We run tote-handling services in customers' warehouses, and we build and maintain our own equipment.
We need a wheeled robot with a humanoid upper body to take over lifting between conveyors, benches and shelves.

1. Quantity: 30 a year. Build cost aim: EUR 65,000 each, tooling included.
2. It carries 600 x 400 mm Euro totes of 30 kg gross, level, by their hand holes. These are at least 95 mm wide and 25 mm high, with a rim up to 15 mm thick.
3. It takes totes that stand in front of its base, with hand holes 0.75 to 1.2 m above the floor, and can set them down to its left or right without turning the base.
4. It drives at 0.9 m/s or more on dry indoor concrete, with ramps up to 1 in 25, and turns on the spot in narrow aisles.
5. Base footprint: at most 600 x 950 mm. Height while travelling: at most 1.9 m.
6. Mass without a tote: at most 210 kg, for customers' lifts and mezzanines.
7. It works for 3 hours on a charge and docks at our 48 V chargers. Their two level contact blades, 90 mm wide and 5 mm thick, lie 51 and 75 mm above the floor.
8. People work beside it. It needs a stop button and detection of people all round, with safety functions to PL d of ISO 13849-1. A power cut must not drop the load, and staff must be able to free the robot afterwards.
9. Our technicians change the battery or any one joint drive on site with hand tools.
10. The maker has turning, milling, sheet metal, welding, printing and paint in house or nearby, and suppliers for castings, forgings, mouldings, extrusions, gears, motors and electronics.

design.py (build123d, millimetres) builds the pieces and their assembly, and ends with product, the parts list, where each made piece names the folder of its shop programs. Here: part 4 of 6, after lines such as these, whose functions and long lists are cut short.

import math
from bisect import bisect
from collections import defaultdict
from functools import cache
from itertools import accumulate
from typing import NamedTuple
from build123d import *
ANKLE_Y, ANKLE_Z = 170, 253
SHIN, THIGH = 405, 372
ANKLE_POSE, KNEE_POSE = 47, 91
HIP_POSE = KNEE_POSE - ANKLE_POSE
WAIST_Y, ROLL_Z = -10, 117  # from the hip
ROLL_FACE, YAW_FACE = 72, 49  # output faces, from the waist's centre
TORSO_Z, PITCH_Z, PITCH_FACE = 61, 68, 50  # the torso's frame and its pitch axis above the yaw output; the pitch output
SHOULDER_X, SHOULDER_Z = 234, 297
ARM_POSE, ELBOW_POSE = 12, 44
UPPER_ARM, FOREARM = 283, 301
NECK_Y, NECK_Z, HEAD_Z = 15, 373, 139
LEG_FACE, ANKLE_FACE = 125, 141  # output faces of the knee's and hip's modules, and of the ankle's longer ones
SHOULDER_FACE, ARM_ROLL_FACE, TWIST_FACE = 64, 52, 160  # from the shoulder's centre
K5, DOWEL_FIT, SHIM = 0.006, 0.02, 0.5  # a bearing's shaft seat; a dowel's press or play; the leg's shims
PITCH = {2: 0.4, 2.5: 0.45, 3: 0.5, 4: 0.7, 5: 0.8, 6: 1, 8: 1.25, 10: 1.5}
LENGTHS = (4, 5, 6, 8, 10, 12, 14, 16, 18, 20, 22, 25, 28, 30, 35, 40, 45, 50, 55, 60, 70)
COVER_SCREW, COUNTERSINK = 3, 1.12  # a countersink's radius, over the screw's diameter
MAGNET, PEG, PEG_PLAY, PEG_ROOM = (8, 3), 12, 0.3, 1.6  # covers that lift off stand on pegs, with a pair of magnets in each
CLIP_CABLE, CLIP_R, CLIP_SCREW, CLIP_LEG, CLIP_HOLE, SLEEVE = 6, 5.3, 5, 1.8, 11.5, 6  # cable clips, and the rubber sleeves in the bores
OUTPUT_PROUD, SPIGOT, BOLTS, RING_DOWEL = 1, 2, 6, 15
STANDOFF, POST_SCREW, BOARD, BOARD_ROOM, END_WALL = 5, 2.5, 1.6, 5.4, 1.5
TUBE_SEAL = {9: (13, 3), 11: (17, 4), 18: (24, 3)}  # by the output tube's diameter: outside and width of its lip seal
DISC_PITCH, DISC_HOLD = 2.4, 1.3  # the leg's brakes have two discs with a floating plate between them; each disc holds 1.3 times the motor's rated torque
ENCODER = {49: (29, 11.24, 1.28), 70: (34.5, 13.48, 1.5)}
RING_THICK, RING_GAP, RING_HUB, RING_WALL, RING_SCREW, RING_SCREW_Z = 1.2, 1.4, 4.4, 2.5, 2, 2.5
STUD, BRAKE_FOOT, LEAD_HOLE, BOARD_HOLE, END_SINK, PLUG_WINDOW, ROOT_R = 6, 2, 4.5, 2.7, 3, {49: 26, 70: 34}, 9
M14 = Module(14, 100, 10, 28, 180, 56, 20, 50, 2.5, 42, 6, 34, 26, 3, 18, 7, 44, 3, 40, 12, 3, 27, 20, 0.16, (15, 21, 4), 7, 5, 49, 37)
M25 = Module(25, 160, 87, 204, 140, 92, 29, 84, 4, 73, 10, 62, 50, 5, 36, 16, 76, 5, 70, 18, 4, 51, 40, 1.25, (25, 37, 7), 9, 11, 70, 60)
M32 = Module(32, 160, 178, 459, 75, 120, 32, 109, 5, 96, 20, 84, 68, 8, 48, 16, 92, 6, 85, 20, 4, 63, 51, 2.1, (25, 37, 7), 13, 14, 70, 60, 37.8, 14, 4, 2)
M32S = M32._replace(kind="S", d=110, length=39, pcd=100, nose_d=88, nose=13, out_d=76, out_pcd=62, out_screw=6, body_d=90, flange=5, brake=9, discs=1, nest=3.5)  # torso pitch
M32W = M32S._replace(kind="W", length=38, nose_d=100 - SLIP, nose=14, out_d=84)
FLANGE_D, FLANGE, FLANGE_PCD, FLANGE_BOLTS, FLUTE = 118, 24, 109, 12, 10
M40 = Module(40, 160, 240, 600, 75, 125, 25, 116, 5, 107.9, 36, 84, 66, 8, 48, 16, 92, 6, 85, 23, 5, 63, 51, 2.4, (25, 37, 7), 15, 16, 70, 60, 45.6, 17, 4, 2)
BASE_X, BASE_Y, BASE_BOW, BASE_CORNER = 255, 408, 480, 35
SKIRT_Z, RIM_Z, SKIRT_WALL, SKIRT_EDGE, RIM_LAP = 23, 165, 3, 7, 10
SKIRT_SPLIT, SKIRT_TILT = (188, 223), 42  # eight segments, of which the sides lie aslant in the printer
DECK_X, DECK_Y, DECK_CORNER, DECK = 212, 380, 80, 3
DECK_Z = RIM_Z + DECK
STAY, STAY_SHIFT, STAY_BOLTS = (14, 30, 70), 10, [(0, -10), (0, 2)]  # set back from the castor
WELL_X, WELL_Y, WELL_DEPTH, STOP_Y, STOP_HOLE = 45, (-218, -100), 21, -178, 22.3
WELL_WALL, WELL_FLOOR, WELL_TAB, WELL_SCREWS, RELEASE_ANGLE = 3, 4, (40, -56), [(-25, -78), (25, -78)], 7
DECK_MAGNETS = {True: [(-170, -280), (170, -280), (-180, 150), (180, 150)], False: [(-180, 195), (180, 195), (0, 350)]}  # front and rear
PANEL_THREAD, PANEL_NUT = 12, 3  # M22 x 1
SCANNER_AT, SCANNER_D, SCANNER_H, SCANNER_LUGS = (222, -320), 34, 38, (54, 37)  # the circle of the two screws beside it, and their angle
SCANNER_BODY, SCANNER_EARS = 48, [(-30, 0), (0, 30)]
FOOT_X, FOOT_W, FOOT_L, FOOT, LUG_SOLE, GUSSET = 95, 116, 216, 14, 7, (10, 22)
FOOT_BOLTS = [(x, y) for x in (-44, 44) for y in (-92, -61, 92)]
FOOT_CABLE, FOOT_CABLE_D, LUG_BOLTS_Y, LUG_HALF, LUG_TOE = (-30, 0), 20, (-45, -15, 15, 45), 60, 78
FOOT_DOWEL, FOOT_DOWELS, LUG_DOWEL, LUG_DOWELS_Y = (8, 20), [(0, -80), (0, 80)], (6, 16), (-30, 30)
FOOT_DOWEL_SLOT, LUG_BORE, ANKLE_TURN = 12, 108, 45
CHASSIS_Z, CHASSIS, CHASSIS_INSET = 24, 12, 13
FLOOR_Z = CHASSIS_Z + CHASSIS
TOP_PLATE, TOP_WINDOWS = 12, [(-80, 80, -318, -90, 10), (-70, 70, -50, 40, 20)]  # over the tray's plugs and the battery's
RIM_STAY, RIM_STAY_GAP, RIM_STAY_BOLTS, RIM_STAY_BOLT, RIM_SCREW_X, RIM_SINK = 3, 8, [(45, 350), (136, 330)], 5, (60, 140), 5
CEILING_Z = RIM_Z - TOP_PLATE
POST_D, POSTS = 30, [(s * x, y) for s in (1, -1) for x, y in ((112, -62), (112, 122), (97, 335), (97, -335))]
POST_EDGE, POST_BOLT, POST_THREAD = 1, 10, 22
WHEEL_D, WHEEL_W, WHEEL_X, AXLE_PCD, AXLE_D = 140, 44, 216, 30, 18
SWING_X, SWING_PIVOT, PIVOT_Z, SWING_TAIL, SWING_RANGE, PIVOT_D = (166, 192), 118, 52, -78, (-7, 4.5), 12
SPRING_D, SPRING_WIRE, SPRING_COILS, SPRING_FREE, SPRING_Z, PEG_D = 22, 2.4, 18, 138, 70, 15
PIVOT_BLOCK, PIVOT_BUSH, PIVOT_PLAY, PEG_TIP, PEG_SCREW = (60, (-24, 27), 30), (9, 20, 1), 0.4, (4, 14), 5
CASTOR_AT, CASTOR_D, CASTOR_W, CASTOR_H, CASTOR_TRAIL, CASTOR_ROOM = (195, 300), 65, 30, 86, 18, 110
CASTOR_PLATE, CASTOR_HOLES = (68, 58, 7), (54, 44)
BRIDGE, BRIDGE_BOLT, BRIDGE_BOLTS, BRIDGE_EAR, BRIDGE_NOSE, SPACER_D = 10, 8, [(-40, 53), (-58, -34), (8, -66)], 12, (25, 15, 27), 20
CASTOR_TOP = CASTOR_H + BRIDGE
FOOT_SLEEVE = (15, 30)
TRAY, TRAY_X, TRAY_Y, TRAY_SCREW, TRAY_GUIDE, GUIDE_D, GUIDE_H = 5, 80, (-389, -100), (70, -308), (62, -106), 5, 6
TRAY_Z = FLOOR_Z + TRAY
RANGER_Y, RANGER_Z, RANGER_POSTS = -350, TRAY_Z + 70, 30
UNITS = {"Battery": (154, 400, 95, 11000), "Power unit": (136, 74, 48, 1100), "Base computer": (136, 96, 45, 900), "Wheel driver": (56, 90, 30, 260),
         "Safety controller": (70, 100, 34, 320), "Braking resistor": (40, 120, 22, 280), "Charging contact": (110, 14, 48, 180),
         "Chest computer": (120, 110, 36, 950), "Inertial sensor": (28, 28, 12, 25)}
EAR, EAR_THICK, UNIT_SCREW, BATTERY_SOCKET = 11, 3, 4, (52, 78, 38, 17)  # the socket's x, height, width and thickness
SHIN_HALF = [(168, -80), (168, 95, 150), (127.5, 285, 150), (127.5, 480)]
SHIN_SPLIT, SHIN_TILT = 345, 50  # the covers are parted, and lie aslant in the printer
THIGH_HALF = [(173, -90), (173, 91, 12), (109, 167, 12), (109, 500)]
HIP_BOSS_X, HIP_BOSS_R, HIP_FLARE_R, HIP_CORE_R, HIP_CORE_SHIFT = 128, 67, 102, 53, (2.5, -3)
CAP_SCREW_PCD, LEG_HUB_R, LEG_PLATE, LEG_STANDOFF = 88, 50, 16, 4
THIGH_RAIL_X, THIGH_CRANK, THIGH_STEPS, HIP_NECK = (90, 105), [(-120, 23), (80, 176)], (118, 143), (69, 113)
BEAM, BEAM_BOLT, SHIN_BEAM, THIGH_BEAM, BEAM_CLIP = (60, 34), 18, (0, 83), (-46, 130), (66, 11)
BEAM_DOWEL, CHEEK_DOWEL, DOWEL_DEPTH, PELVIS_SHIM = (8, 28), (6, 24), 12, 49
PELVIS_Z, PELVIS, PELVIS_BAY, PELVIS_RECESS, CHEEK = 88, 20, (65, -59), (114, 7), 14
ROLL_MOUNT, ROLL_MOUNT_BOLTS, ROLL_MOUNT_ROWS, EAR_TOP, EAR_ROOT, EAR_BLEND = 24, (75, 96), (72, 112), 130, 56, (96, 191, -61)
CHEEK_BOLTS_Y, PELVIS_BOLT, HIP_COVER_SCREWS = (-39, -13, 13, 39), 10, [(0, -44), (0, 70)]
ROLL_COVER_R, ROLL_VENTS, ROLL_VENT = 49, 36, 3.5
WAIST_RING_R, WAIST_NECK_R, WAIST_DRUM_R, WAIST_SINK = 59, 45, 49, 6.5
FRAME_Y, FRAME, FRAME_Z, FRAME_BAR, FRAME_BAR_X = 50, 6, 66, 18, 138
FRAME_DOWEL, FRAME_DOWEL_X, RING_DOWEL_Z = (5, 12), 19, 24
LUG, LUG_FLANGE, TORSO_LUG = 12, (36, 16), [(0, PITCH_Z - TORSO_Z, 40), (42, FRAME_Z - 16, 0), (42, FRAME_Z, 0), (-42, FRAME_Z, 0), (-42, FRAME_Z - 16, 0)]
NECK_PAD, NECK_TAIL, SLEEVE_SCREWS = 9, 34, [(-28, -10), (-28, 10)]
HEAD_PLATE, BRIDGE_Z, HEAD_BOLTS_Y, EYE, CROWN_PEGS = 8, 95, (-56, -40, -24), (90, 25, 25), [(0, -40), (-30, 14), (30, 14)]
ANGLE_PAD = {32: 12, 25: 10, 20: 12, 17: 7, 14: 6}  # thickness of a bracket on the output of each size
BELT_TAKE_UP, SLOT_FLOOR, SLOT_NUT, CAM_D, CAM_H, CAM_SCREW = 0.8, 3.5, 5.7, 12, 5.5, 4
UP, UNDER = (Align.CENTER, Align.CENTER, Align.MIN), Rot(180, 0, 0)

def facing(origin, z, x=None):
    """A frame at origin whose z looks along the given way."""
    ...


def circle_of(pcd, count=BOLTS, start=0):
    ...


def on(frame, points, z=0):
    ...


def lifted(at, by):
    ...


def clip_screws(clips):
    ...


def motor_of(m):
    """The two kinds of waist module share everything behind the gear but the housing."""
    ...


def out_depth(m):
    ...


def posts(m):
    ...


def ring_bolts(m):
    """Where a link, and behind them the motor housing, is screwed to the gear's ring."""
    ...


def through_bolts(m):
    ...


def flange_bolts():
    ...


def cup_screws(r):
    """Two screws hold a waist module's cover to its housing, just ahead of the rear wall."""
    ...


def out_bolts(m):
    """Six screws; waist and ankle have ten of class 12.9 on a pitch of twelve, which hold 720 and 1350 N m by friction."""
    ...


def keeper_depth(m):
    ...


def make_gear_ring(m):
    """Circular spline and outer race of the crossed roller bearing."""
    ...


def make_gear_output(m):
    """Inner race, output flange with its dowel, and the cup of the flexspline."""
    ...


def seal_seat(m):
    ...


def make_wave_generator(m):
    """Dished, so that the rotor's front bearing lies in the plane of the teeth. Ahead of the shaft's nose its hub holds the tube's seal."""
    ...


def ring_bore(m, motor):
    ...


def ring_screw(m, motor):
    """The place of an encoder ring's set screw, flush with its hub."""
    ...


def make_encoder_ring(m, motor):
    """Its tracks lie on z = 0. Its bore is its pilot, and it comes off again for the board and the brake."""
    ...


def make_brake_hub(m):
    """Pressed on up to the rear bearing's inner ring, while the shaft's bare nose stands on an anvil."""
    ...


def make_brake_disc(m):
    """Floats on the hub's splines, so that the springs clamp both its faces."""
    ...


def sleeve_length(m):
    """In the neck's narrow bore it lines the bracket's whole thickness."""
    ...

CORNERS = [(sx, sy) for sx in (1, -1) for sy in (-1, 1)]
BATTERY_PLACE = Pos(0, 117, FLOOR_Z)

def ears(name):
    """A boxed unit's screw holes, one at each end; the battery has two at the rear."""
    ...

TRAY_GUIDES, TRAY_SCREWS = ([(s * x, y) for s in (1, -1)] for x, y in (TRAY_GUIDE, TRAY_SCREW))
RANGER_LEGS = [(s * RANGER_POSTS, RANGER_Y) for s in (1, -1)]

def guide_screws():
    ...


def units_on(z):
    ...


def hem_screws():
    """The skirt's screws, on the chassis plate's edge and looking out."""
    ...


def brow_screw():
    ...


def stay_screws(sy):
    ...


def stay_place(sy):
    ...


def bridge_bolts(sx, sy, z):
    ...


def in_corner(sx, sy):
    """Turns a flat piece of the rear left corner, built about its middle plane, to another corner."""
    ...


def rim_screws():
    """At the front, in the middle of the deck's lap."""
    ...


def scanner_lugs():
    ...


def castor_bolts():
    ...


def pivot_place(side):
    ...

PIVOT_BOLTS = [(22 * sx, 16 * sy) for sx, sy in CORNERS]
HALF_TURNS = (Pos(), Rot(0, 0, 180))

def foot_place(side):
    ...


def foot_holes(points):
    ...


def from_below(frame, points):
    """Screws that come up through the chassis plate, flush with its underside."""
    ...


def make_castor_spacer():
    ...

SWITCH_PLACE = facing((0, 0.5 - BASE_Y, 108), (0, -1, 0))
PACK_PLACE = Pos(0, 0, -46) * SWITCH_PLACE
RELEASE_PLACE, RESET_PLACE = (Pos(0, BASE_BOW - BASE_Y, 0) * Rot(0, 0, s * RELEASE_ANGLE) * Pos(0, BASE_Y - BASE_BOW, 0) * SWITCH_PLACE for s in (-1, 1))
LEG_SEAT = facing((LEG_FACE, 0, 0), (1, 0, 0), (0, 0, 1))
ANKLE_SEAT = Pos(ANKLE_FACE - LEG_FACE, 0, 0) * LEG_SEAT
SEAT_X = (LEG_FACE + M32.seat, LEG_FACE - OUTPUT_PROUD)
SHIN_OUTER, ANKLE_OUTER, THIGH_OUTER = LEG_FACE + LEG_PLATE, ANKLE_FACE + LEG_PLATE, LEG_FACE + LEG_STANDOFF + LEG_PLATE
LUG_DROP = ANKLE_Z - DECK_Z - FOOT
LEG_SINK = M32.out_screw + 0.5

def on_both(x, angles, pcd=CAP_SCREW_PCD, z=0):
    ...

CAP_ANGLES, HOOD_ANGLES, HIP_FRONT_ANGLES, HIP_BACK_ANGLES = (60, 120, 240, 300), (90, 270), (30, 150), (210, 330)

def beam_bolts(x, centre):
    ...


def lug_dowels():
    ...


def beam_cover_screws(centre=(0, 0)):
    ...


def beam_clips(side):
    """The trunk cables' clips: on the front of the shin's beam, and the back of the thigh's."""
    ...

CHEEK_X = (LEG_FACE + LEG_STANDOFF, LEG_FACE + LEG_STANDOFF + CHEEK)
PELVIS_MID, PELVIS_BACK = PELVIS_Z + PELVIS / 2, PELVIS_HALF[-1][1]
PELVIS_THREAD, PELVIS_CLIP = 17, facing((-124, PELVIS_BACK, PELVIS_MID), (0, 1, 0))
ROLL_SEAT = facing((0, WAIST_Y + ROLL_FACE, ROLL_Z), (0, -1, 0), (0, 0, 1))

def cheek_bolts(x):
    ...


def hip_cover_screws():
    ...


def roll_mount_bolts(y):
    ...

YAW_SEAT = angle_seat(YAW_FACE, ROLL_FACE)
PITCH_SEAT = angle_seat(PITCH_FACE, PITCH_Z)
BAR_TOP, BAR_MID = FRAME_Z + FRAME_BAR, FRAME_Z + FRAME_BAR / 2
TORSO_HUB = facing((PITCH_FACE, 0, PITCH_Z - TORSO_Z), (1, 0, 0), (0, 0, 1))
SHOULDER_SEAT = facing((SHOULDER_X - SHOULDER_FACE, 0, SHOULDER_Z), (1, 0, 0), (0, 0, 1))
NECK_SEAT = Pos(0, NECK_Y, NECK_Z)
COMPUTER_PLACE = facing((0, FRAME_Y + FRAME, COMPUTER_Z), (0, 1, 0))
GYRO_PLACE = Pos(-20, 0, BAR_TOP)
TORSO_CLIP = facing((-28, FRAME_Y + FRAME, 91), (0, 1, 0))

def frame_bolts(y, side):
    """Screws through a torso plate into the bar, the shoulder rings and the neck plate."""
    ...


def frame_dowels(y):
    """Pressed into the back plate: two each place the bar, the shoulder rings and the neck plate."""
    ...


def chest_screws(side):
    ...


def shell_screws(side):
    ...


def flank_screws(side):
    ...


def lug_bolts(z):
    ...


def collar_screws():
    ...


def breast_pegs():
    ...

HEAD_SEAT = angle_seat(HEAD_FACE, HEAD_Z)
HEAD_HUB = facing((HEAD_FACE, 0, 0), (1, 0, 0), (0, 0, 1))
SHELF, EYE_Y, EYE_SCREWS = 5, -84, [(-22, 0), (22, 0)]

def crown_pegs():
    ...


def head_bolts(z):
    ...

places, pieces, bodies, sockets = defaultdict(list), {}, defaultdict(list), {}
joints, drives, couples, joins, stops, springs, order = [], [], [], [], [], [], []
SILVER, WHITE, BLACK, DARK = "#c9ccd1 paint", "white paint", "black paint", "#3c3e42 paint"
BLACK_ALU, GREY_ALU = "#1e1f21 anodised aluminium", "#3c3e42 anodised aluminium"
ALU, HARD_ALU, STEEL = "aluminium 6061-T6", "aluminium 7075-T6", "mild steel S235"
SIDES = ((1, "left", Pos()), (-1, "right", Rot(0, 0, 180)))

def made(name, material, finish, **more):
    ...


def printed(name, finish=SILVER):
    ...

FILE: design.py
def bought(name, sold_as, material, finish, grams, threads=(), **more):
    pieces[name] = {"bought": sold_as, "material": material, "finish": finish, "grams": grams, **({"threads": list(threads)} if threads else {}), **more}
    return name


def in_steel(part):
    return round(part.volume * 7.85e-3)


def point(frame, p=(0, 0, 0)):
    return [round(v, 3) for v in (frame * Pos(*p)).position]


def way(frame, v=(0, 0, 1)):
    return [round(a, 6) for a in ((frame * Pos(*v)).position - frame.position).normalized()]


def threads(at, m, depth, male=False):
    return [{"male": male, "d": m, "pitch": PITCH[m], "from": point(p), "to": point(p, (0, 0, -depth))} for p in at]


def copy_of(piece, at, body):
    places[piece].append(at)
    bodies[body].append(f"{piece}-{len(places[piece])}")
    return bodies[body][-1]


def step(steps, names, frame=None, side=(0, 0, 1), travel=60):
    steps.append({"put": names, **({"from": way(frame, side), "travel": travel} if steps else {})})


def moves(*legs):
    """A way out in several straight legs: (frame, side, length)."""
    return [[round(length * v, 3) for v in way(frame, side)] for frame, side, length in legs]


def fit(steps, piece, at, body, side=(0, 0, 1), travel=60, join=None):
    """One copy comes in from the given side of its own frame; join is (the copy that it is joined to, how)."""
    name = copy_of(piece, at, body)
    step(steps, [name], at, side, travel)
    if join:
        joins.append([name, *join])
    return name


def bring(steps, name, group, frame, side=(0, 0, 1), travel=120):
    """A group that was built aside comes in as one."""
    order.append({"group": name, "steps": group})
    step(steps, ["@" + name], frame, side, travel)


def screws(steps, body, at, m, grip, depth=None, flat=False, well=0):
    """The longest stock screws that pass through grip and stop short of a thread's floor; their heads lie a well's depth down. All get medium threadlocker."""
    length = max(n for n in LENGTHS if n <= grip + (depth or 2.5 * m) - 0.5)
    name = f"{'Flat screw' if flat else 'Screw'} M{m}x{length}"
    pieces[name] = {"bought": f"{'ISO10642' if flat else 'ISO4762'} M{m}x{length}", "finish": "blackened steel"}
    rows = defaultdict(list)
    for p in at:
        rows[tuple(way(p))].append(copy_of(name, p, body))
    steps += [{"put": names, "from": list(side), "travel": length + 2 + well} for side, names in rows.items()]


def cover_screws(steps, body, frame, at, grip=2, depth=None, well=10):
    screws(steps, body, lifted([frame * p for p in at], grip), COVER_SCREW, grip, depth, well=well)


def fit_nuts(steps, body, sold_as, at):
    name = f"Nut {sold_as.split()[1]}"
    pieces[name] = {"bought": sold_as, "finish": "zinc steel"}
    step(steps, [copy_of(name, p, body) for p in at], at[0], travel=20)


def fit_dowels(steps, body, at, size, host):
    """Each is pressed into the host, and slides in the other piece; its place is that of its leading end."""
    name = "Dowel {}x{}".format(*size)
    pieces[name] = {"bought": "ISO2338 {}x{}".format(*size), "finish": "bright steel"}
    for p in at:
        fit(steps, name, p, body, travel=size[1] + 5, join=(host, "press"))


def fit_clips(steps, body, clips):
    clip = bought("Cable clip", "cushioned cable clamp for a 6 mm cable and an M5 screw", "zinc steel", "zinc steel", 5)
    for at in clips:
        fit(steps, clip, at, body, travel=15)
    screws(steps, body, lifted(clip_screws(clips), CLIP_LEG), CLIP_SCREW, CLIP_LEG, 7)


def fit_sleeve(steps, body, m, at, thick, link):
    """Keeps the cables off the edge of a link's bore."""
    fit(steps, bought(f"Cable sleeve {m.bore}", f"rubber cable sleeve with collar, {m.bore} bore, {sleeve_length(m)} long", "rubber", "black rubber", 0.5), at * Pos(0, 0, thick), body, travel=10, join=(link, "press"))


def fit_magnets(steps, body, at, host):
    magnets = []
    pieces["Magnet"] = {"bought": f"MAGNET {MAGNET[0]}x{MAGNET[1]}", "finish": "nickel"}
    for p in at:
        magnets.append(fit(steps, "Magnet", p * Pos(0, 0, -MAGNET[1]), body, travel=25, join=(host, "glue")))
    return magnets


def fit_on_magnets(steps, body, piece, frame, at, host, side, travel):
    """A cover that lifts off: each of its pegs meets a magnet in the host's socket."""
    group, at = [], [frame * p for p in at]
    fixed = fit_magnets(steps, body, at, host)
    lifting = fit_magnets(group, body, [p * UNDER for p in at], fit(group, piece, frame, body))
    bring(steps, piece.lower(), group, frame, side, travel)
    joins.extend([a, b, "magnet"] for a, b in zip(lifting, fixed))


def hinge(name, on_body, moves, frame, axis=(0, 0, 1), span=None, **more):
    joints.append({"name": name, "type": "hinge", "on": on_body, "moves": moves, "at": point(frame), "axis": way(frame, axis), **({"range": list(span)} if span else {}), **more})


def bolt_hub(steps, body, m, at, thick, sunk=0):
    screws(steps, body, on(at, out_bolts(m), thick - sunk), m.out_screw, thick - sunk, out_depth(m))


def fit_bearing(steps, m, at, side, shaft, fixed, spinning):
    """Its inner ring is pressed on the shaft; the outer one slides in its seat."""
    bore, d, width = m.bearing
    sold_as = f"sealed thin ball bearing {bore} x {d} x {width}, with contact seals"
    races = [copy_of(bought(f"Bearing {bore}x{d} {ring} ring", sold_as, "bearing steel", "bright steel", round((d * d - bore * bore) * width / 450, 1)), at, body)
             for ring, body in (("outer", fixed), ("inner", spinning))]
    step(steps, races, at, side, 30)
    joins.append([races[1], shaft, "press"])


def fit_encoder_ring(steps, m, motor, at, body):
    d, lock = ring_bore(m, motor), ring_screw(m, motor)
    sold_as = f"nonius magnet ring {m.ring_d} with {ENCODER[m.board_d][2]} mm poles, on a steel hub with a {d} bore, tapped for a set screw"
    name = bought(f"{'Motor' if motor else 'Output'} encoder ring {d}", sold_as, "stainless steel with a ferrite face", "black", in_steel(make_encoder_ring(m, motor)), threads([lock], RING_SCREW, RING_WALL))
    fit(steps, name, at, body, BELOW if motor else ABOVE, 10)
    pieces["Set screw M2"] = {"bought": f"ISO4026 M{RING_SCREW}x{RING_WALL}", "finish": "blackened steel"}
    fit(steps, "Set screw M2", at * lock, body, travel=5)


def build_motor(m, name, at, fixed, spinning):
    """A motor with its brake, in its own two bearings. Both ends of its shaft stay bare, so that an anvil backs every press. Returns its steps, stator, rotor and shaft."""
    n, iron, can, core = motor_of(m).tag, m.stator_d ** 2 * m.stack / 1000, [], []
    sold_as = f"frameless torque motor {m.stator_d} x {m.stack} with winding thermistor, 48 V, {m.torque} N m"
    brake = f"spring-applied ring brake with {'two discs on ' * (m.discs == 2)}a splined hub, size {n}, 48 V {m.coil} W, {round(DISC_HOLD * m.discs * m.torque, 1)} N m"
    shaft = fit(core, made(f"Rotor shaft {n}", "steel C45", "blackened steel"), at, spinning)
    rotor = fit(core, bought(f"Rotor {n}", sold_as, "steel ring with neodymium magnets", "nickel", round(1.2 * iron)), at, spinning, BELOW, 70, (shaft, "glue"))
    fit_bearing(core, m, at * Pos(0, 0, m.shield), ABOVE, shaft, fixed, spinning)
    shield = fit(core, made(f"End shield {n}", ALU, "aluminium"), at, fixed, travel=30)
    housing = fit(can, made(f"Motor housing {m.tag}", ALU, BLACK_ALU), at, fixed)
    stator = fit(can, bought(f"Stator {n}", sold_as, "laminated steel and copper", "copper", round(3.1 * iron)), at, fixed, travel=40, join=(housing, "glue"))
    bring(can, name + " rotor set", core, at, travel=70)  # on a mandrel through the rear seat, against the magnets' pull
    joins.append([shield, housing, "glue" if m.heavy else "press"])
    fit_bearing(can, m, at * Pos(0, 0, m.tail), BELOW, shaft, fixed, spinning)
    parts = [copy_of(bought(f"Brake body {n}", brake, "steel and copper", "zinc steel", round(min(m.body_d, 80) ** 2 * m.brake / 280)), at, fixed),
             *(copy_of(bought(f"Brake disc {n}", brake, "steel with friction lining", "grey steel", in_steel(make_brake_disc(m))), at * Pos(0, 0, -k * DISC_PITCH), spinning) for k in range(m.discs)),
             copy_of(bought(f"Brake hub {n}", brake, "steel", "bright steel", in_steel(make_brake_hub(m))), at, spinning)]
    step(can, parts, at, BELOW, 35)
    joins.append([parts[-1], shaft, "press"])
    high = m.brake + STANDOFF - BRAKE_FOOT
    post = bought(f"Standoff {high}", f"hexagon standoff, male and female, M2.5 x {high}", "brass", "brass", 1.5, threads([Pos()], POST_SCREW, STUD, True) + threads([Pos(0, 0, high)], POST_SCREW, 6))
    step(can, [copy_of(post, p, fixed) for p in on(at * Pos(0, 0, m.tail - BRAKE_FOOT) * UNDER, posts(m))], at, BELOW, 20)
    return can, stator, rotor, shaft


def module(steps, m, name, joint, fixed, at, moving, out_at, held="front", sense=1):
    """Builds one joint module aside, and screws it to its link: by its "front", its "rear", its "flange", right "through" or in "slots". Returns its stator, rotor and gear ring."""
    spinning, group, n, tube_d = name + " rotor", [], m.tag, m.bore + 2
    sockets[name] = fixed, at, m
    bearing = "a 70 x 100 x 13 crossed roller output bearing" if m.wide else f"a crossed roller output bearing {min(m.nose, round(-m.root))} wide"
    gear = f"strain wave reducer, size {n}, made to the module's drawing, with {bearing} and seal, {m.ratio} to 1, {m.rated} N m"
    behind = Pos(0, 0, m.back) * UNDER
    ring_threads = threads(on(Pos(), ring_bolts(m) * (not (m.wide or m.heavy)), m.seat), m.screw, 3 * m.screw) + threads(on(behind, circle_of(m.pcd, 3)), m.keeper, keeper_depth(m))
    ring = copy_of(bought(f"Gear ring {n}", gear, "alloy steel", "blackened steel", in_steel(make_gear_ring(m)), ring_threads), at, fixed)
    output = copy_of(bought(f"Gear output {n}", gear, "alloy steel", "blackened steel", in_steel(make_gear_output(m)), threads(on(Pos(), out_bolts(m)), m.out_screw, out_depth(m))), out_at, moving)
    step(group, [ring, output])
    fit(group, made(f"Output tube {motor_of(m).tag}", "stainless steel 304", "chrome"), out_at, moving, BELOW, -m.back, (output, "glue"))
    motor, stator, rotor, shaft = build_motor(m, name, at, fixed, spinning)
    wave = fit(motor, bought(f"Wave generator {n}", gear, "bearing steel", "bright steel", in_steel(make_wave_generator(m))), at, spinning, travel=20, join=(shaft, "press"))
    seal = bought(f"Tube seal {tube_d}", "rotary shaft seal {} x {} x {}, springless, FKM".format(tube_d, *TUBE_SEAL[tube_d]), "rubber", "black rubber", 1)
    fit(motor, seal, at * Pos(0, 0, seal_seat(m)), spinning, travel=10, join=(wave, "press"))
    bring(group, name + " motor", motor, at, BELOW, 100)
    screws(group, fixed, on(at * behind, circle_of(m.pcd, 3), m.flange), m.keeper, m.flange, keeper_depth(m), flat=m.keeper < m.screw)
    fit_encoder_ring(group, m, True, at * Pos(0, 0, m.board + RING_GAP), spinning)
    fit(group, made(f"Driver board {m.board_d}", "FR4", "green"), at * Pos(0, 0, m.board) * UNDER, fixed, travel=15)
    fit_encoder_ring(group, m, False, out_at * Pos(0, 0, m.board - BOARD - RING_GAP) * UNDER, moving)
    fit(group, printed(f"End cover {motor_of(m).tag}", BLACK), at, fixed, BELOW, 30)
    screws(group, fixed, on(at * Pos(0, 0, m.end + END_SINK) * UNDER, posts(m)), POST_SCREW, BOARD + BOARD_ROOM + END_WALL - END_SINK, 6)
    if held == "rear":
        bring(steps, name, group, at, travel=m.back - m.end + 5)
        screws(steps, fixed, on(at, through_bolts(m), m.seat), m.screw, m.length + m.flange, 3 * m.screw)
    elif held == "flange":
        bring(steps, name, group, at, BELOW, m.nose + 8)
        screws(steps, fixed, on(at * UNDER, flange_bolts(), FLANGE - m.seat), m.screw, FLANGE, m.nose - 1)
    elif held == "through":
        bring(steps, name, group, at, BELOW, m.nose + 8)
        screws(steps, fixed, on(at * behind, through_bolts(m), m.flange), m.screw, m.flange + m.length, 3 * m.screw)
    elif held == "slots":
        bring(steps, name, group, at, BELOW, m.nose + 8)
        fit_nuts(steps, fixed, f"ISO4032 M{m.screw}", on(at, through_bolts(m), m.seat + SLOT_FLOOR))
        screws(steps, fixed, on(at * behind, through_bolts(m), m.flange), m.screw, m.flange + m.length + SLOT_FLOOR, 5)
    else:
        bring(steps, name, group, at, BELOW, m.nose + 8)
        screws(steps, fixed, on(at, ring_bolts(m), -OUTPUT_PROUD - m.screw - 0.5), m.screw, m.nose - m.screw - 0.5, 3 * m.screw)
    hinge(spinning, fixed, spinning, at, (0, 0, sense))
    couples.append({"follows": spinning, "drive": joint, "ratio": -m.ratio, "between": [wave, output], "unit": True})
    return stator, rotor, ring


def drive(joint, m, motors):
    # A leg joint has two modules, left and right, which share its torque: the left one is named, with the rating of both
    drives.append({"joint": joint, "by": list(motors[0][:2]), "rated": m.rated * len(motors), "peak": m.peak * len(motors), "speed": m.speed, "brake": True})


def axis(steps, m, name, fixed, at, moving, out_at, span, held="front", sense=1):
    """A hinge with its one module. Returns the gear ring."""
    hinge(name, fixed, moving, at, (0, 0, sense), span)
    motor = module(steps, m, name, name, fixed, at, moving, out_at, held, sense)
    drive(name, m, [motor])
    return motor[2]


def fit_switch(steps, name, sold_as, finish, grams, at, panel):
    """A panel switch goes in from the front, and its nut on from behind."""
    fine = {"d": 22, "pitch": 1, "from": [0, 0, 0]}
    fit(steps, bought(name, sold_as, "plastic and brass", finish, grams, [{"male": True, **fine, "to": [0, 0, -PANEL_THREAD]}]), at, "base")
    nut = bought("Panel nut", "thin panel nut M22 x 1", "brass", "nickel", 4, [{"male": False, **fine, "to": [0, 0, -PANEL_NUT]}])
    fit(steps, nut, at * Pos(0, 0, -panel), "base", BELOW)


def fit_unit(steps, name, at, body, depth, side=(0, 0, 1), travel=None):
    fit(steps, bought(name, SOLD_AS[name], "aluminium case with electronics", "dark grey paint", UNITS[name][3]), at, body, side, travel or UNITS[name][2] + 10)
    screws(steps, body, on(at, ears(name), EAR_THICK), UNIT_SCREW, EAR_THICK, depth)


SOLD_AS = {"Battery": "lithium-ion battery 48 V 30 Ah with management board, protection, thermistor and a two-pole socket, 100 A peak",
           "Power unit": "power unit 48 V 100 A: main and branch fuses, precharge, two contactors and two safety relays with mirror contacts, charge relay, 4700 uF, brake chopper, converter 24 V 10 A, 48 V 10 A pack input behind diodes",
           "Base computer": "fanless industrial computer 24 V 40 W with four CAN FD ports", "Wheel driver": "servo driver 48 V 15 A, 30 A peak, with safe torque off, a quick-stop input, and separate logic and brake supplies",
           "Safety controller": "two-channel safety controller 24 V, PL d, with sixteen inputs, two instant and four timed outputs", "Braking resistor": "aluminium-clad braking resistor 5 ohm 200 W",
           "Charging contact": "sprung charging contact block, two poles, 60 V 30 A", "Chest computer": "embedded vision computer 48 V 60 W with fan, three GMSL2 ports, bus hub and fused 48 V outlets",
           "Inertial sensor": "six-axis inertial sensor 5 V"}

SHIN_AT = Pos(0, ANKLE_Y, ANKLE_Z) * Rot(ANKLE_POSE, 0, 0)
THIGH_AT = SHIN_AT * Pos(0, 0, SHIN) * Rot(-KNEE_POSE, 0, 0)
PELVIS_AT = THIGH_AT * Pos(0, 0, THIGH) * Rot(HIP_POSE, 0, 0)
ROLL_AT = PELVIS_AT * ROLL_SEAT
YAW_AT = PELVIS_AT * Pos(0, WAIST_Y, ROLL_Z + YAW_FACE)
TORSO_AT = YAW_AT * Pos(0, 0, TORSO_Z)
NECK_AT = TORSO_AT * NECK_SEAT
HEAD_AT = NECK_AT * Pos(0, 0, HEAD_Z)
OUT, IN, FRONT, REAR, ABOVE, BELOW = (1, 0, 0), (-1, 0, 0), (0, -1, 0), (0, 1, 0), (0, 0, 1), (0, 0, -1)
rolling = []


def arm_at(s):
    return TORSO_AT * Pos(s * SHOULDER_X, 0, SHOULDER_Z) * Rot(0, -s * ARM_POSE, 0)


def forearm_at(s):
    return arm_at(s) * Pos(0, 0, -UPPER_ARM) * Rot(-ELBOW_POSE, 0, 0)

def lay_base(steps):
    fit(steps, made("Chassis plate", STEEL, BLACK), Pos(), "base")
    castor = f"low swivel castor, top plate {CASTOR_PLATE[0]} x {CASTOR_PLATE[1]}, {CASTOR_D} x {CASTOR_W} polyurethane, 150 kg"
    spacer = bought("Castor spacer", f"steel spacer {SPACER_D} x {CASTOR_H - FLOOR_Z} for M{BRIDGE_BOLT}", "steel", "zinc steel", in_steel(make_castor_spacer()))
    for k, (sx, sy) in enumerate(CORNERS, 1):
        at, group = Pos(sx * CASTOR_AT[0], sy * CASTOR_AT[1], 0), []
        axle = at * facing((0, CASTOR_TRAIL, CASTOR_D / 2), OUT)
        fit(group, made("Castor bridge", STEEL, BLACK), at * Pos(0, 0, CASTOR_H + BRIDGE / 2) * in_corner(sx, sy), "base")
        parts = [copy_of(bought("Castor plate", castor, "steel", "zinc steel", 210), at, "base"),
                 copy_of(bought("Castor fork", castor, "steel", "zinc steel", 230), at, f"castor fork {k}"),
                 copy_of(bought("Castor wheel", castor, "polyurethane on nylon", "black rubber", 150), axle, f"castor wheel {k}")]
        step(group, parts, at, BELOW, 20)
        screws(group, "base", on(at * UNDER, castor_bolts(), CASTOR_PLATE[2] - CASTOR_H), 6, CASTOR_PLATE[2], BRIDGE)
        step(steps, [copy_of(spacer, p, "base") for p in bridge_bolts(sx, sy, FLOOR_Z)], at, travel=20)
        bring(steps, f"castor {k}", group, at, travel=90)
        screws(steps, "base", bridge_bolts(sx, sy, CASTOR_TOP), BRIDGE_BOLT, CASTOR_TOP - FLOOR_Z, CHASSIS)
        hinge(f"castor swivel {k}", "base", f"castor fork {k}", at * Pos(0, 0, CASTOR_H - 12))
        hinge(f"castor wheel {k}", f"castor fork {k}", f"castor wheel {k}", axle)
        rolling.append([f"castor wheel {k}", parts[2]])
    arms = {}
    for s, side, turn in SIDES:
        swing, wheel, group = f"{side} swing arm", f"{side} wheel", []
        at = Pos(s * sum(SWING_X) / 2, 0, WHEEL_D / 2)
        face = facing((s * SWING_X[1], 0, WHEEL_D / 2), (s, 0, 0))
        pivot = pivot_place(s) * facing((-s * PIVOT_BLOCK[0] / 2, 0, PIVOT_Z - FLOOR_Z), (s, 0, 0))
        arms[s] = fit(group, made("Swing arm", HARD_ALU, "aluminium"), at, swing)
        for x, out in zip(SWING_X, (-s, s)):
            fit(group, bought("Pivot bush", "flanged plain bush 12 x 14 x 9, flange 20, plastic", "plastic", "grey plastic", 1), facing((s * x, SWING_PIVOT, PIVOT_Z), (out, 0, 0)), swing, travel=12, join=(arms[s], "press"))
        hub_motor = f"geared hub servo motor {WHEEL_D} x {WHEEL_W}, 48 V 400 W, 20 N m, with encoder, 15 N m brake and polyurethane tyre"
        parts = [copy_of(bought("Hub stator", hub_motor, "steel and copper", "grey steel", 2100, threads(on(UNDER, circle_of(AXLE_PCD, 4, 45)), 6, 14)), face, swing),
                 copy_of(bought("Hub wheel", hub_motor, "aluminium with a polyurethane tyre", "light grey rubber", 1500), face, wheel)]
        step(group, parts, face, travel=15)
        thick = SWING_X[1] - SWING_X[0]
        screws(group, swing, on(face * Pos(0, 0, -thick) * UNDER, circle_of(AXLE_PCD, 4, 45)), 6, thick, 14)
        fit(group, made("Pivot block", HARD_ALU, "aluminium"), pivot_place(s), "base", REAR, 45)
        fit(group, bought("Pivot screw", "shoulder screw 12 x 60, M10, ISO 7379, 12.9", "steel", "blackened steel", 78, threads([Pos()], 10, 16, True)), pivot, "base", travel=80)
        fit_nuts(group, "base", "ISO7040 M10", [pivot * UNDER])
        bring(steps, swing, group, at, travel=70)
        screws(steps, "base", from_below(pivot_place(s), PIVOT_BOLTS), 6, CHASSIS, flat=True)
        hinge(swing, "base", swing, pivot, (0, 0, -s), SWING_RANGE)  # the wheel follows sills and ramps; it bears 265 N on a flat floor, and 170 N at its lowest
        hinge(wheel, swing, wheel, face, (0, 0, s))
        drives.append({"joint": wheel, "by": parts, "rated": 20, "peak": 50, "speed": 820, "brake": True})
        rolling.append([wheel, parts[1]])
        seat = (s * sum(SWING_X) / 2, SWING_TAIL)
        spring = fit(steps, made("Wheel spring", "spring steel", "blackened steel"), Pos(*seat, SPRING_Z), swing, travel=20)
        springs.append({"copy": spring, "from": [swing, [*seat, SPRING_Z]], "to": ["base", [*seat, CEILING_Z]]})
    for name, at in units_on(FLOOR_Z):
        fit_unit(steps, name, at, "base", CHASSIS)
    guide = bought("Guide screw", "shoulder screw 5 x 6, M4, 12.9", "steel", "blackened steel", 3.4, threads([Pos()], UNIT_SCREW, 8, True))
    step(steps, [copy_of(guide, p, "base") for p in guide_screws()], Pos(), travel=12)
    step(steps, [copy_of(made("Post", STEEL, "zinc steel"), p, "base") for p in on(Pos(), POSTS, FLOOR_Z)], Pos())
    screws(steps, "base", from_below(Pos(0, 0, FLOOR_Z), POSTS), POST_BOLT, CHASSIS, POST_THREAD, flat=True)
    fit_unit(steps, "Battery", BATTERY_PLACE, "base", CHASSIS, REAR, 500)
    for at in (turn * stay_place(sy) for turn in HALF_TURNS for sy in (1, -1)):
        fit(steps, made("Skirt stay", ALU, "aluminium"), at, "base")
        screws(steps, "base", from_below(at, STAY_BOLTS), 4, CHASSIS, flat=True)
    group = []
    top_plate = fit(group, made("Top plate", STEEL, BLACK), Pos(), "base")
    for s in (1, -1):
        at = Pos(s * sum(SWING_X) / 2, SWING_TAIL, CEILING_Z)
        peg = fit(group, made("Spring peg", "stainless steel 303", "stainless steel"), at, "base", BELOW)
        screws(group, "base", [at * Pos(0, 0, TOP_PLATE)], PEG_SCREW, TOP_PLATE, flat=True)
        name = f"{'left' if s > 0 else 'right'} swing arm"
        stops.extend([{"joint": name, "at": SWING_RANGE[0], "between": [arms[s], "Chassis plate-1"]}, {"joint": name, "at": SWING_RANGE[1], "between": [arms[s], peg]}])
    for name, at in units_on(CEILING_Z):
        fit_unit(group, name, at, "base", TOP_PLATE - 1)
    for sx, sy in CORNERS:
        fit(group, made("Rim stay", STEEL, BLACK), Pos(0, 0, CEILING_Z - RIM_STAY / 2) * in_corner(sx, sy), "base", (0, 0, -sx * sy), 20)
        screws(group, "base", [Pos(sx * x, sy * y, CEILING_Z - RIM_STAY) * UNDER for x, y in RIM_STAY_BOLTS], RIM_STAY_BOLT, RIM_STAY, TOP_PLATE - 2)
    fit(group, made("Stop well", ALU, "#e4e5e7 paint"), Pos(), "base", BELOW, 30)
    screws(group, "base", on(Pos(), WELL_SCREWS, RIM_Z), 6, TOP_PLATE, 9, flat=True)
    fit_switch(group, "Stop button", "low mushroom stop switch for a 22 mm hole, latching, two break contacts, 24 V 3 A", "red plastic", 35, Pos(0, STOP_Y, DECK_Z - WELL_DEPTH), WELL_FLOOR)
    fit_dowels(group, "base", lifted(foot_holes(FOOT_DOWELS), 1 - DECK - TOP_PLATE), FOOT_DOWEL, top_plate)
    bring(steps, "top plate", group, Pos(), travel=90)
    screws(steps, "base", on(Pos(), POSTS, RIM_Z), POST_BOLT, TOP_PLATE, POST_THREAD, flat=True)
    group, high = [], RANGER_Z - TRAY_Z
    fit(group, made("Tray", ALU, "aluminium"), Pos(), "base")
    for name, at in units_on(TRAY_Z):
        fit_unit(group, name, at, "base", TRAY + 0.5)
    post = bought("Scanner post", f"hexagon standoff, male and female, M4 x {high}", "steel", "zinc steel", 25, threads([Pos()], 4, TRAY, True) + threads([Pos(0, 0, high)], 4, 10))
    step(group, [copy_of(post, p, "base") for p in on(Pos(), RANGER_LEGS, TRAY_Z)], Pos(), travel=15)
    fit(group, bought("Front scanner", "safety laser scanner 24 V 3 W, PL d, with two protective-field outputs and a warning field", "plastic case with optics", "black plastic", 170), Pos(0, RANGER_Y, RANGER_Z), "base")
    screws(group, "base", on(Pos(), RANGER_LEGS, RANGER_Z + 4), 4, 4)
    bring(steps, "tray", group, Pos(), FRONT, 310)
    screws(steps, "base", on(Pos(), TRAY_SCREWS, TRAY_Z), UNIT_SCREW, TRAY)
    for k, turn in enumerate(HALF_TURNS):
        at, rim = turn * Pos(*SCANNER_AT, CASTOR_TOP), RIM_Z - SKIRT_WALL - CASTOR_TOP
        scanner = "small safety laser scanner 24 V 3 W, PL d, with two protective-field outputs and a warning field"
        fit(steps, bought("Corner scanner", scanner, "aluminium case with optics", "aluminium", 260, threads(on(Pos(), scanner_lugs(), rim), COVER_SCREW, 6)), at, "base", OUT, 70)
        screws(steps, "base", on(at, SCANNER_EARS, EAR_THICK), UNIT_SCREW, EAR_THICK, BRIDGE)
        ends, sides = hem_screws()
        group = []
        end = fit(group, printed("Skirt rear" if k else "Skirt front", WHITE), turn, "base")
        if k:
            fit_switch(group, "Main switch", "latching on and off button for a 22 mm hole, 24 V 3 A", "stainless steel", 35, turn * SWITCH_PLACE, SKIRT_WALL + 2)
            fit_switch(group, "Release button", "hold-to-run button for a 22 mm hole, two make contacts, 24 V 3 A", "stainless steel", 35, turn * RELEASE_PLACE, SKIRT_WALL + 2)
            fit_switch(group, "Reset button", "lit push button for a 22 mm hole, one make contact, 24 V 3 A", "stainless steel", 35, turn * RESET_PLACE, SKIRT_WALL + 2)
            fit_switch(group, "Pack socket", "two-pole panel socket with cap for a 22 mm hole, 60 V 16 A", "black plastic", 35, turn * PACK_PLACE, SKIRT_WALL + 2)
        else:
            fit(group, made("Scanner window", "acrylic", "black plastic"), Pos(0, BASE_BOW - BASE_Y, 0), "base", REAR, 90, (end, "glue"))
        bring(steps, f"skirt end {k + 1}", group, turn, FRONT, 100)
        cover_screws(steps, "base", turn, ends, 8)
        cover_screws(steps, "base", turn, on(Pos(), rim_screws(), CEILING_Z), TOP_PLATE - RIM_SINK, RIM_STAY + 0.5, RIM_SINK)
        steps.append({"put": [copy_of(printed("Skirt side", WHITE), turn * Rot(0, 0, -SKIRT_TILT), "base")], "from": way(turn, OUT), "travel": 70})
        cover_screws(steps, "base", turn, sides, 3)
        cover_screws(steps, "base", turn, brow_screw(), 8, well=50)
        fit(steps, printed("Skirt corner", WHITE), turn, "base", OUT, 90)
        fit(steps, printed("Skirt scanner corner", WHITE), turn, "base", ABOVE, 190)
        cover_screws(steps, "base", turn, stay_screws(1) + stay_screws(-1), 8)
        screws(steps, "base", on(at, scanner_lugs(), rim + SKIRT_WALL), COVER_SCREW, SKIRT_WALL, 6, flat=True)
    for front, name in ((True, "Deck"), (False, "Rear deck")):
        fit_on_magnets(steps, "base", made(name, "aluminium 5052-H32", "#e4e5e7 paint"), Pos(), on(Pos(), DECK_MAGNETS[front], RIM_Z - MAGNET[1]), top_plate, ABOVE, 70)


def fit_cross_member(steps, body, name, group, at, span, side, travel, shim, dowel, hosts):
    """A cross member comes in between two plates with a shim at each end; a dowel is then driven through each plate."""
    for s in (1, -1):
        fit(group, made(shim, "stainless steel 304", "stainless steel"), at * facing((s * (span - SHIM), 0, 0), (s, 0, 0)), body, travel=10)
    bring(steps, name, group, at, side, travel)
    for s, host in zip((1, -1), hosts):
        fit_dowels(steps, body, [at * facing((s * (span - DOWEL_DEPTH), 0, 0), (s, 0, 0))], dowel, host)


def lay_leg(steps):
    ankle, knee, hip, shins, thighs, cheeks = [], [], [], [], [], []
    hinge("ankle", "base", "shin", SHIN_AT, OUT, (-ANKLE_POSE, 75 - ANKLE_POSE))
    hinge("knee", "shin", "thigh", THIGH_AT, IN, (-KNEE_POSE, 145 - KNEE_POSE))
    hinge("hip", "thigh", "pelvis", PELVIS_AT, OUT, (-15 - HIP_POSE, 85 - HIP_POSE))  # a little further, the pelvis plate would meet the thigh; the torso's pitch leans on from there
    for s, side, turn in SIDES:
        group, lug = [], Pos(0, ANKLE_Y, ANKLE_Z) * turn
        fit(group, made("Foot lug", HARD_ALU, "aluminium"), lug, "base")
        ankle.append(module(group, M40, f"{side} ankle", "ankle", "base", lug * ANKLE_SEAT * Rot(0, 0, ANKLE_TURN), "shin", SHIN_AT * turn * ANKLE_SEAT, "through", s))
        sole = []
        plate = fit(sole, made(f"Foot plate {side}", HARD_ALU, "aluminium"), foot_place(s), "base")
        sleeve = bought("Foot sleeve", f"rubber cable sleeve with collar, {FOOT_SLEEVE[0]} bore, {FOOT_SLEEVE[1]} long", "rubber", "black rubber", 5)
        fit(sole, sleeve, foot_place(s) * Pos(s * FOOT_CABLE[0], FOOT_CABLE[1], FOOT), "base", travel=35, join=(plate, "press"))
        fit_dowels(sole, "base", on(foot_place(s), [(s * x, y) for x, y in lug_dowels()], FOOT - LUG_DOWEL[1] / 2), LUG_DOWEL, plate)
        bring(group, f"{side} sole", sole, Pos(), BELOW, 20)
        screws(group, "base", on(lug * Pos(sum(SEAT_X) / 2, 0, 8.5 - LUG_DROP - FOOT) * UNDER, [(0, y) for y in LUG_BOLTS_Y]), 8, FOOT - 8.5, 11)
        bring(steps, f"{side} foot", group, Pos(), travel=40)
    screws(steps, "base", lifted(foot_holes(FOOT_BOLTS), FOOT - 8.5), 8, FOOT - 8.5 + DECK, TOP_PLATE + 0.5)
    for s, side, turn in SIDES:
        group, at = [], SHIN_AT * turn
        shins.append(fit(group, made("Shin plate", ALU, "aluminium"), at, "shin"))
        knee.append(module(group, M32, f"{side} knee", "knee", "shin", at * Pos(0, 0, SHIN) * LEG_SEAT, "thigh", THIGH_AT * turn * LEG_SEAT, sense=-s))
        bring(steps, f"{side} shin", group, at, OUT, 160)
        bolt_hub(steps, "shin", M40, at * ANKLE_SEAT, LEG_PLATE, LEG_SINK)
    group, at = [], SHIN_AT * Pos(0, *SHIN_BEAM)
    fit(group, made("Shin beam", ALU, "aluminium"), at, "shin")
    fit_cross_member(steps, "shin", "shin beam", group, at, LEG_FACE, REAR, 120, "Beam shim", BEAM_DOWEL, shins)
    screws(steps, "shin", [SHIN_AT * turn * p for turn in HALF_TURNS for p in beam_bolts(SHIN_OUTER, SHIN_BEAM)], 10, LEG_PLATE + SHIM)
    fit_clips(steps, "shin", [SHIN_AT * Pos(0, *SHIN_BEAM) * at for at in beam_clips(-1)])
    for name, side in (("Shin front cover", FRONT), ("Shin back cover", way(SHIN_AT, REAR))):
        steps.append({"put": [copy_of(printed(name), SHIN_AT * Rot(-SHIN_TILT, 0, 0), "shin")], "from": list(side), "travel": 200})
    cover_screws(steps, "shin", SHIN_AT, on_both(ANKLE_OUTER, CAP_ANGLES), well=30)
    for s, side, turn in SIDES:
        fit(steps, printed(f"Knee hood {side}"), SHIN_AT, "shin", (s, 0, 0), 130)
    wall = SHIN_HALF[-1][0] - SEAT_X[1]
    screws(steps, "shin", [SHIN_AT * p for p in on_both(SEAT_X[1] + wall, HOOD_ANGLES, M32.pcd, SHIN)], COVER_SCREW, wall, flat=True)
    for s, side, turn in SIDES:
        group = []
        thighs.append(fit(group, made(f"Thigh plate {side}", ALU, "aluminium"), THIGH_AT, "thigh"))
        hip.append(module(group, M32, f"{side} hip", "hip", "thigh", THIGH_AT * turn * Pos(0, 0, THIGH) * LEG_SEAT, "pelvis", PELVIS_AT * turn * LEG_SEAT, sense=s))
        bring(steps, f"{side} thigh", group, THIGH_AT * turn, OUT, 180)
        bolt_hub(steps, "thigh", M32, THIGH_AT * turn * LEG_SEAT, THIGH_OUTER - LEG_FACE, LEG_SINK)
    group, at = [], THIGH_AT * Pos(0, *THIGH_BEAM)
    fit(group, made("Thigh beam", ALU, "aluminium"), at, "thigh")
    fit_clips(group, "thigh", [at * clip for clip in beam_clips(1)])
    fit_cross_member(steps, "thigh", "thigh beam", group, at, THIGH_RAIL_X[0], FRONT, 110, "Beam shim", BEAM_DOWEL, thighs)
    bolts = [THIGH_AT * facing((s * (SEAT_X[1] - 10.5), THIGH_BEAM[0] + k * BEAM_BOLT, THIGH_BEAM[1]), (s, 0, 0)) for s, k in CORNERS]
    screws(steps, "thigh", bolts, 10, SEAT_X[1] - 10.5 - THIGH_RAIL_X[0] + SHIM)
    steps.append({"put": [copy_of(printed("Knee back cover"), THIGH_AT, "thigh")], "path": moves((THIGH_AT, REAR, 54), (THIGH_AT, ABOVE, 150), (THIGH_AT, REAR, 150))})
    cover_screws(steps, "thigh", THIGH_AT, beam_cover_screws(THIGH_BEAM), well=40)
    guard = fit(steps, printed("Knee guard"), THIGH_AT, "thigh", FRONT, 220)
    cover_screws(steps, "thigh", THIGH_AT, on_both(THIGH_OUTER, CAP_ANGLES), well=30)
    fit(steps, printed("Thigh front cover"), THIGH_AT, "thigh", FRONT, 180)
    fit(steps, printed("Thigh back cover"), THIGH_AT, "thigh", REAR, 90)
    wall = HIP_BOSS_X - SEAT_X[1]
    screws(steps, "thigh", [THIGH_AT * p for p in on_both(HIP_BOSS_X, HIP_FRONT_ANGLES + HIP_BACK_ANGLES, M32.pcd, THIGH)], COVER_SCREW, wall, flat=True)
    for s, side, turn in SIDES:
        fit(steps, printed("Ankle cap", DARK), SHIN_AT * turn * facing((SHIN_HALF[0][0], 0, 0), OUT), "shin", travel=20, join=("Shin back cover-1", "snap"))
        fit(steps, printed("Knee cap", DARK), THIGH_AT * turn * facing((THIGH_HALF[0][0], 0, 0), OUT), "thigh", travel=20, join=(guard, "snap"))
        cheeks.append(fit(steps, made("Pelvis cheek", HARD_ALU, BLACK_ALU), PELVIS_AT * turn, "pelvis", OUT, 30))
        bolt_hub(steps, "pelvis", M32, PELVIS_AT * turn * LEG_SEAT, CHEEK_X[1] - LEG_FACE, LEG_SINK)
        fit_sleeve(steps, "pelvis", M32, PELVIS_AT * turn * LEG_SEAT, CHEEK_X[1] - LEG_FACE, cheeks[-1])
    group = []
    fit(group, made("Pelvis plate", HARD_ALU, "#55575b anodised aluminium"), PELVIS_AT, "pelvis")
    fit_cross_member(steps, "pelvis", "pelvis plate", group, PELVIS_AT * Pos(0, 0, PELVIS_MID), CHEEK_X[0], ABOVE, 60, "Pelvis shim", CHEEK_DOWEL, cheeks)
    screws(steps, "pelvis", [PELVIS_AT * turn * p for turn in HALF_TURNS for p in cheek_bolts(CHEEK_X[1])], PELVIS_BOLT, CHEEK + SHIM, PELVIS_THREAD)
    fit_clips(steps, "pelvis", [PELVIS_AT * PELVIS_CLIP])
    for s, side, turn in SIDES:
        fit(steps, printed("Hip cover", "#e4e5e7 paint"), PELVIS_AT * turn, "pelvis", OUT, 40)
        cover_screws(steps, "pelvis", PELVIS_AT * turn, hip_cover_screws(), well=30)
    for name, m, motors in (("ankle", M40, ankle), ("knee", M32, knee), ("hip", M32, hip)):
        drive(name, m, motors)


def lay_waist(steps):
    group, pad = [], ANGLE_PAD[32]
    fit(group, made("Roll mount", HARD_ALU, GREY_ALU), PELVIS_AT, "pelvis")
    axis(group, M32W, "waist roll", "pelvis", ROLL_AT, "waist", ROLL_AT, (-10, 10), "flange")
    fit(group, printed("Roll cover", "#77797d paint"), ROLL_AT, "pelvis", BELOW, 90)
    screws(group, "pelvis", [ROLL_AT * p for p in cup_screws(ROLL_COVER_R)], COVER_SCREW, ROLL_COVER_R - M32S.body_d / 2, 4.5, flat=True)
    fit(group, made("Waist ring", HARD_ALU, GREY_ALU), ROLL_AT, "waist", travel=20)
    bolt_hub(group, "waist", M32W, ROLL_AT, pad, WAIST_SINK)
    axis(group, M32W, "waist yaw", "waist", ROLL_AT * YAW_SEAT, "waist yoke", YAW_AT, (-90, 90), "flange")
    bring(steps, "waist", group, PELVIS_AT, ABOVE, 80)
    screws(steps, "pelvis", [PELVIS_AT * p for p in roll_mount_bolts(PELVIS_BACK + ROLL_MOUNT)], PELVIS_BOLT, ROLL_MOUNT, PELVIS_THREAD)
    fit(steps, made("Waist yoke", HARD_ALU, GREY_ALU), YAW_AT, "waist yoke", travel=20)
    bolt_hub(steps, "waist yoke", M32W, YAW_AT, pad, WAIST_SINK)
    axis(steps, M32S, "torso pitch", "waist yoke", YAW_AT * PITCH_SEAT, "torso", TORSO_AT * TORSO_HUB, (-10, 30))
    fit(steps, printed("Waist cover", DARK), YAW_AT, "waist yoke", IN, 110)
    screws(steps, "waist yoke", [YAW_AT * PITCH_SEAT * p for p in cup_screws(WAIST_DRUM_R)], COVER_SCREW, WAIST_DRUM_R - M32S.body_d / 2, 4.5, flat=True)
    fit(steps, made("Torso lug", HARD_ALU, GREY_ALU), TORSO_AT, "torso", OUT, 20)
    bolt_hub(steps, "torso", M32S, TORSO_AT * TORSO_HUB, LUG, WAIST_SINK)


def shoulder_out(s):
    """The shoulder bracket's frame: z outward, x to the rear."""
    return TORSO_AT * facing((s * (SHOULDER_X - SHOULDER_FACE), 0, SHOULDER_Z), (s, 0, 0), REAR)


def lay_torso(steps):
    fit(steps, made("Torso bar", ALU, BLACK_ALU), TORSO_AT, "torso")
    screws(steps, "torso", [TORSO_AT * p for p in lug_bolts(BAR_TOP)], 6, FRAME_BAR, 10.5)
    fit_unit(steps, "Inertial sensor", TORSO_AT * GYRO_PLACE, "torso", None)
    group, (bar, rings, neck) = [], ([TORSO_AT * p for p in row] for row in frame_bolts(FRAME_Y + FRAME, 1))
    back = fit(group, made("Torso plate", ALU, BLACK_ALU), TORSO_AT, "torso")
    fit_dowels(group, "torso", [TORSO_AT * p for row in frame_dowels(FRAME_Y + FRAME - FRAME_DOWEL[1]) for p in row], FRAME_DOWEL, back)
    bring(steps, "back plate", group, TORSO_AT, REAR, 40)
    screws(steps, "torso", bar, 6, FRAME)
    for (s, side, turn), bolts in zip(SIDES, (rings[:2], rings[2:])):
        fit(steps, made("Shoulder ring", HARD_ALU, "aluminium"), TORSO_AT * turn, "torso", (0, -s, 0), 20)
        screws(steps, "torso", bolts, 6, FRAME, 12)
    group = []
    fit(group, made("Neck plate", ALU, "aluminium"), TORSO_AT, "torso")
    axis(group, M14, "neck yaw", "torso", NECK_AT, "neck", NECK_AT, (-60, 60))
    bring(steps, "neck plate", group, TORSO_AT, FRONT, 20)
    screws(steps, "torso", neck, 4, FRAME, 8)
    fit(steps, "Torso plate", TORSO_AT * HALF_TURNS[1], "torso", REAR)
    for bolts, m, depth in zip(frame_bolts(FRAME_Y + FRAME, -1), (6, 6, 4), (None, 12, 8)):
        screws(steps, "torso", [TORSO_AT * p for p in bolts], m, FRAME, depth)
    for s, side, turn in SIDES:
        axis(steps, M25, f"{side} shoulder pitch", "torso", TORSO_AT * turn * SHOULDER_SEAT, f"{side} shoulder", shoulder_out(s), (-170, 170), "rear", -s)
    fit_unit(steps, "Chest computer", TORSO_AT * COMPUTER_PLACE, "torso", FRAME)
    fit_clips(steps, "torso", [TORSO_AT * TORSO_CLIP])
    for s, side, turn in SIDES:
        fit(steps, printed(f"Flank {side}"), TORSO_AT, "torso", (s, 0, 0), 110)
        cover_screws(steps, "torso", TORSO_AT, flank_screws(s), well=70)
    for side, name in ((1, "Back shell"), (-1, "Chest shell")):
        shell = fit(steps, printed(name), TORSO_AT, "torso", (0, side, 0), 130)
        cover_screws(steps, "torso", TORSO_AT, chest_screws(side) + shell_screws(side), well=55)
    fit(steps, printed("Collar", "#26272a paint"), TORSO_AT, "torso", ABOVE, 70)
    cover_screws(steps, "torso", TORSO_AT, collar_screws())
    fit_on_magnets(steps, "torso", printed("Breastplate", "#dcdee2 paint"), TORSO_AT, breast_pegs(), shell, FRONT, 110)


def lay_head(steps):
    bracket = fit(steps, made("Neck bracket", ALU, BLACK_ALU), NECK_AT, "neck", travel=40)
    bolt_hub(steps, "neck", M14, NECK_AT, NECK_PAD)
    fit_sleeve(steps, "neck", M14, NECK_AT, NECK_PAD, bracket)
    fit(steps, printed("Neck sleeve", "#26272a paint"), NECK_AT, "neck", travel=180)
    cover_screws(steps, "neck", NECK_AT, on(Pos(), SLEEVE_SCREWS, NECK_PAD), 3)
    axis(steps, M14, "neck pitch", "neck", NECK_AT * HEAD_SEAT, "head", HEAD_AT * HEAD_HUB, (-30, 30))
    fit(steps, made("Head plate", ALU, BLACK_ALU), HEAD_AT, "head", OUT, 30)
    bolt_hub(steps, "head", M14, HEAD_AT * HEAD_HUB, HEAD_PLATE, 3.5)
    group, eye = [], HEAD_AT * Pos(0, EYE_Y, BRIDGE_Z)
    shell = fit(group, printed("Head shell"), HEAD_AT, "head")
    fit(group, bought("Head camera", "infrared stereo depth camera, GMSL2 with power over one coax, 12 V 3.5 W", "aluminium case with optics", "black plastic", 75, threads(on(Pos(), EYE_SCREWS), COVER_SCREW, 6)), eye, "head", FRONT, 60)
    cover_screws(group, "head", eye, on(Pos(), EYE_SCREWS), SHELF, 6)
    bring(steps, "head", group, HEAD_AT, ABOVE, 180)
    screws(steps, "head", [HEAD_AT * p for p in head_bolts(BRIDGE_Z + SHELF)], 4, SHELF)
    # The visor is clear resin, polished on both sides and lacquered with a black that passes the camera's infrared.
    fit(steps, made("Visor", "resin", "#0c0c0e plastic"), HEAD_AT, "head", (0, -1, 0.3), 130, (shell, "glue"))
    fit_on_magnets(steps, "head", printed("Crown", "#0c0c0e paint"), HEAD_AT, crown_pegs(), shell, ABOVE, 70)
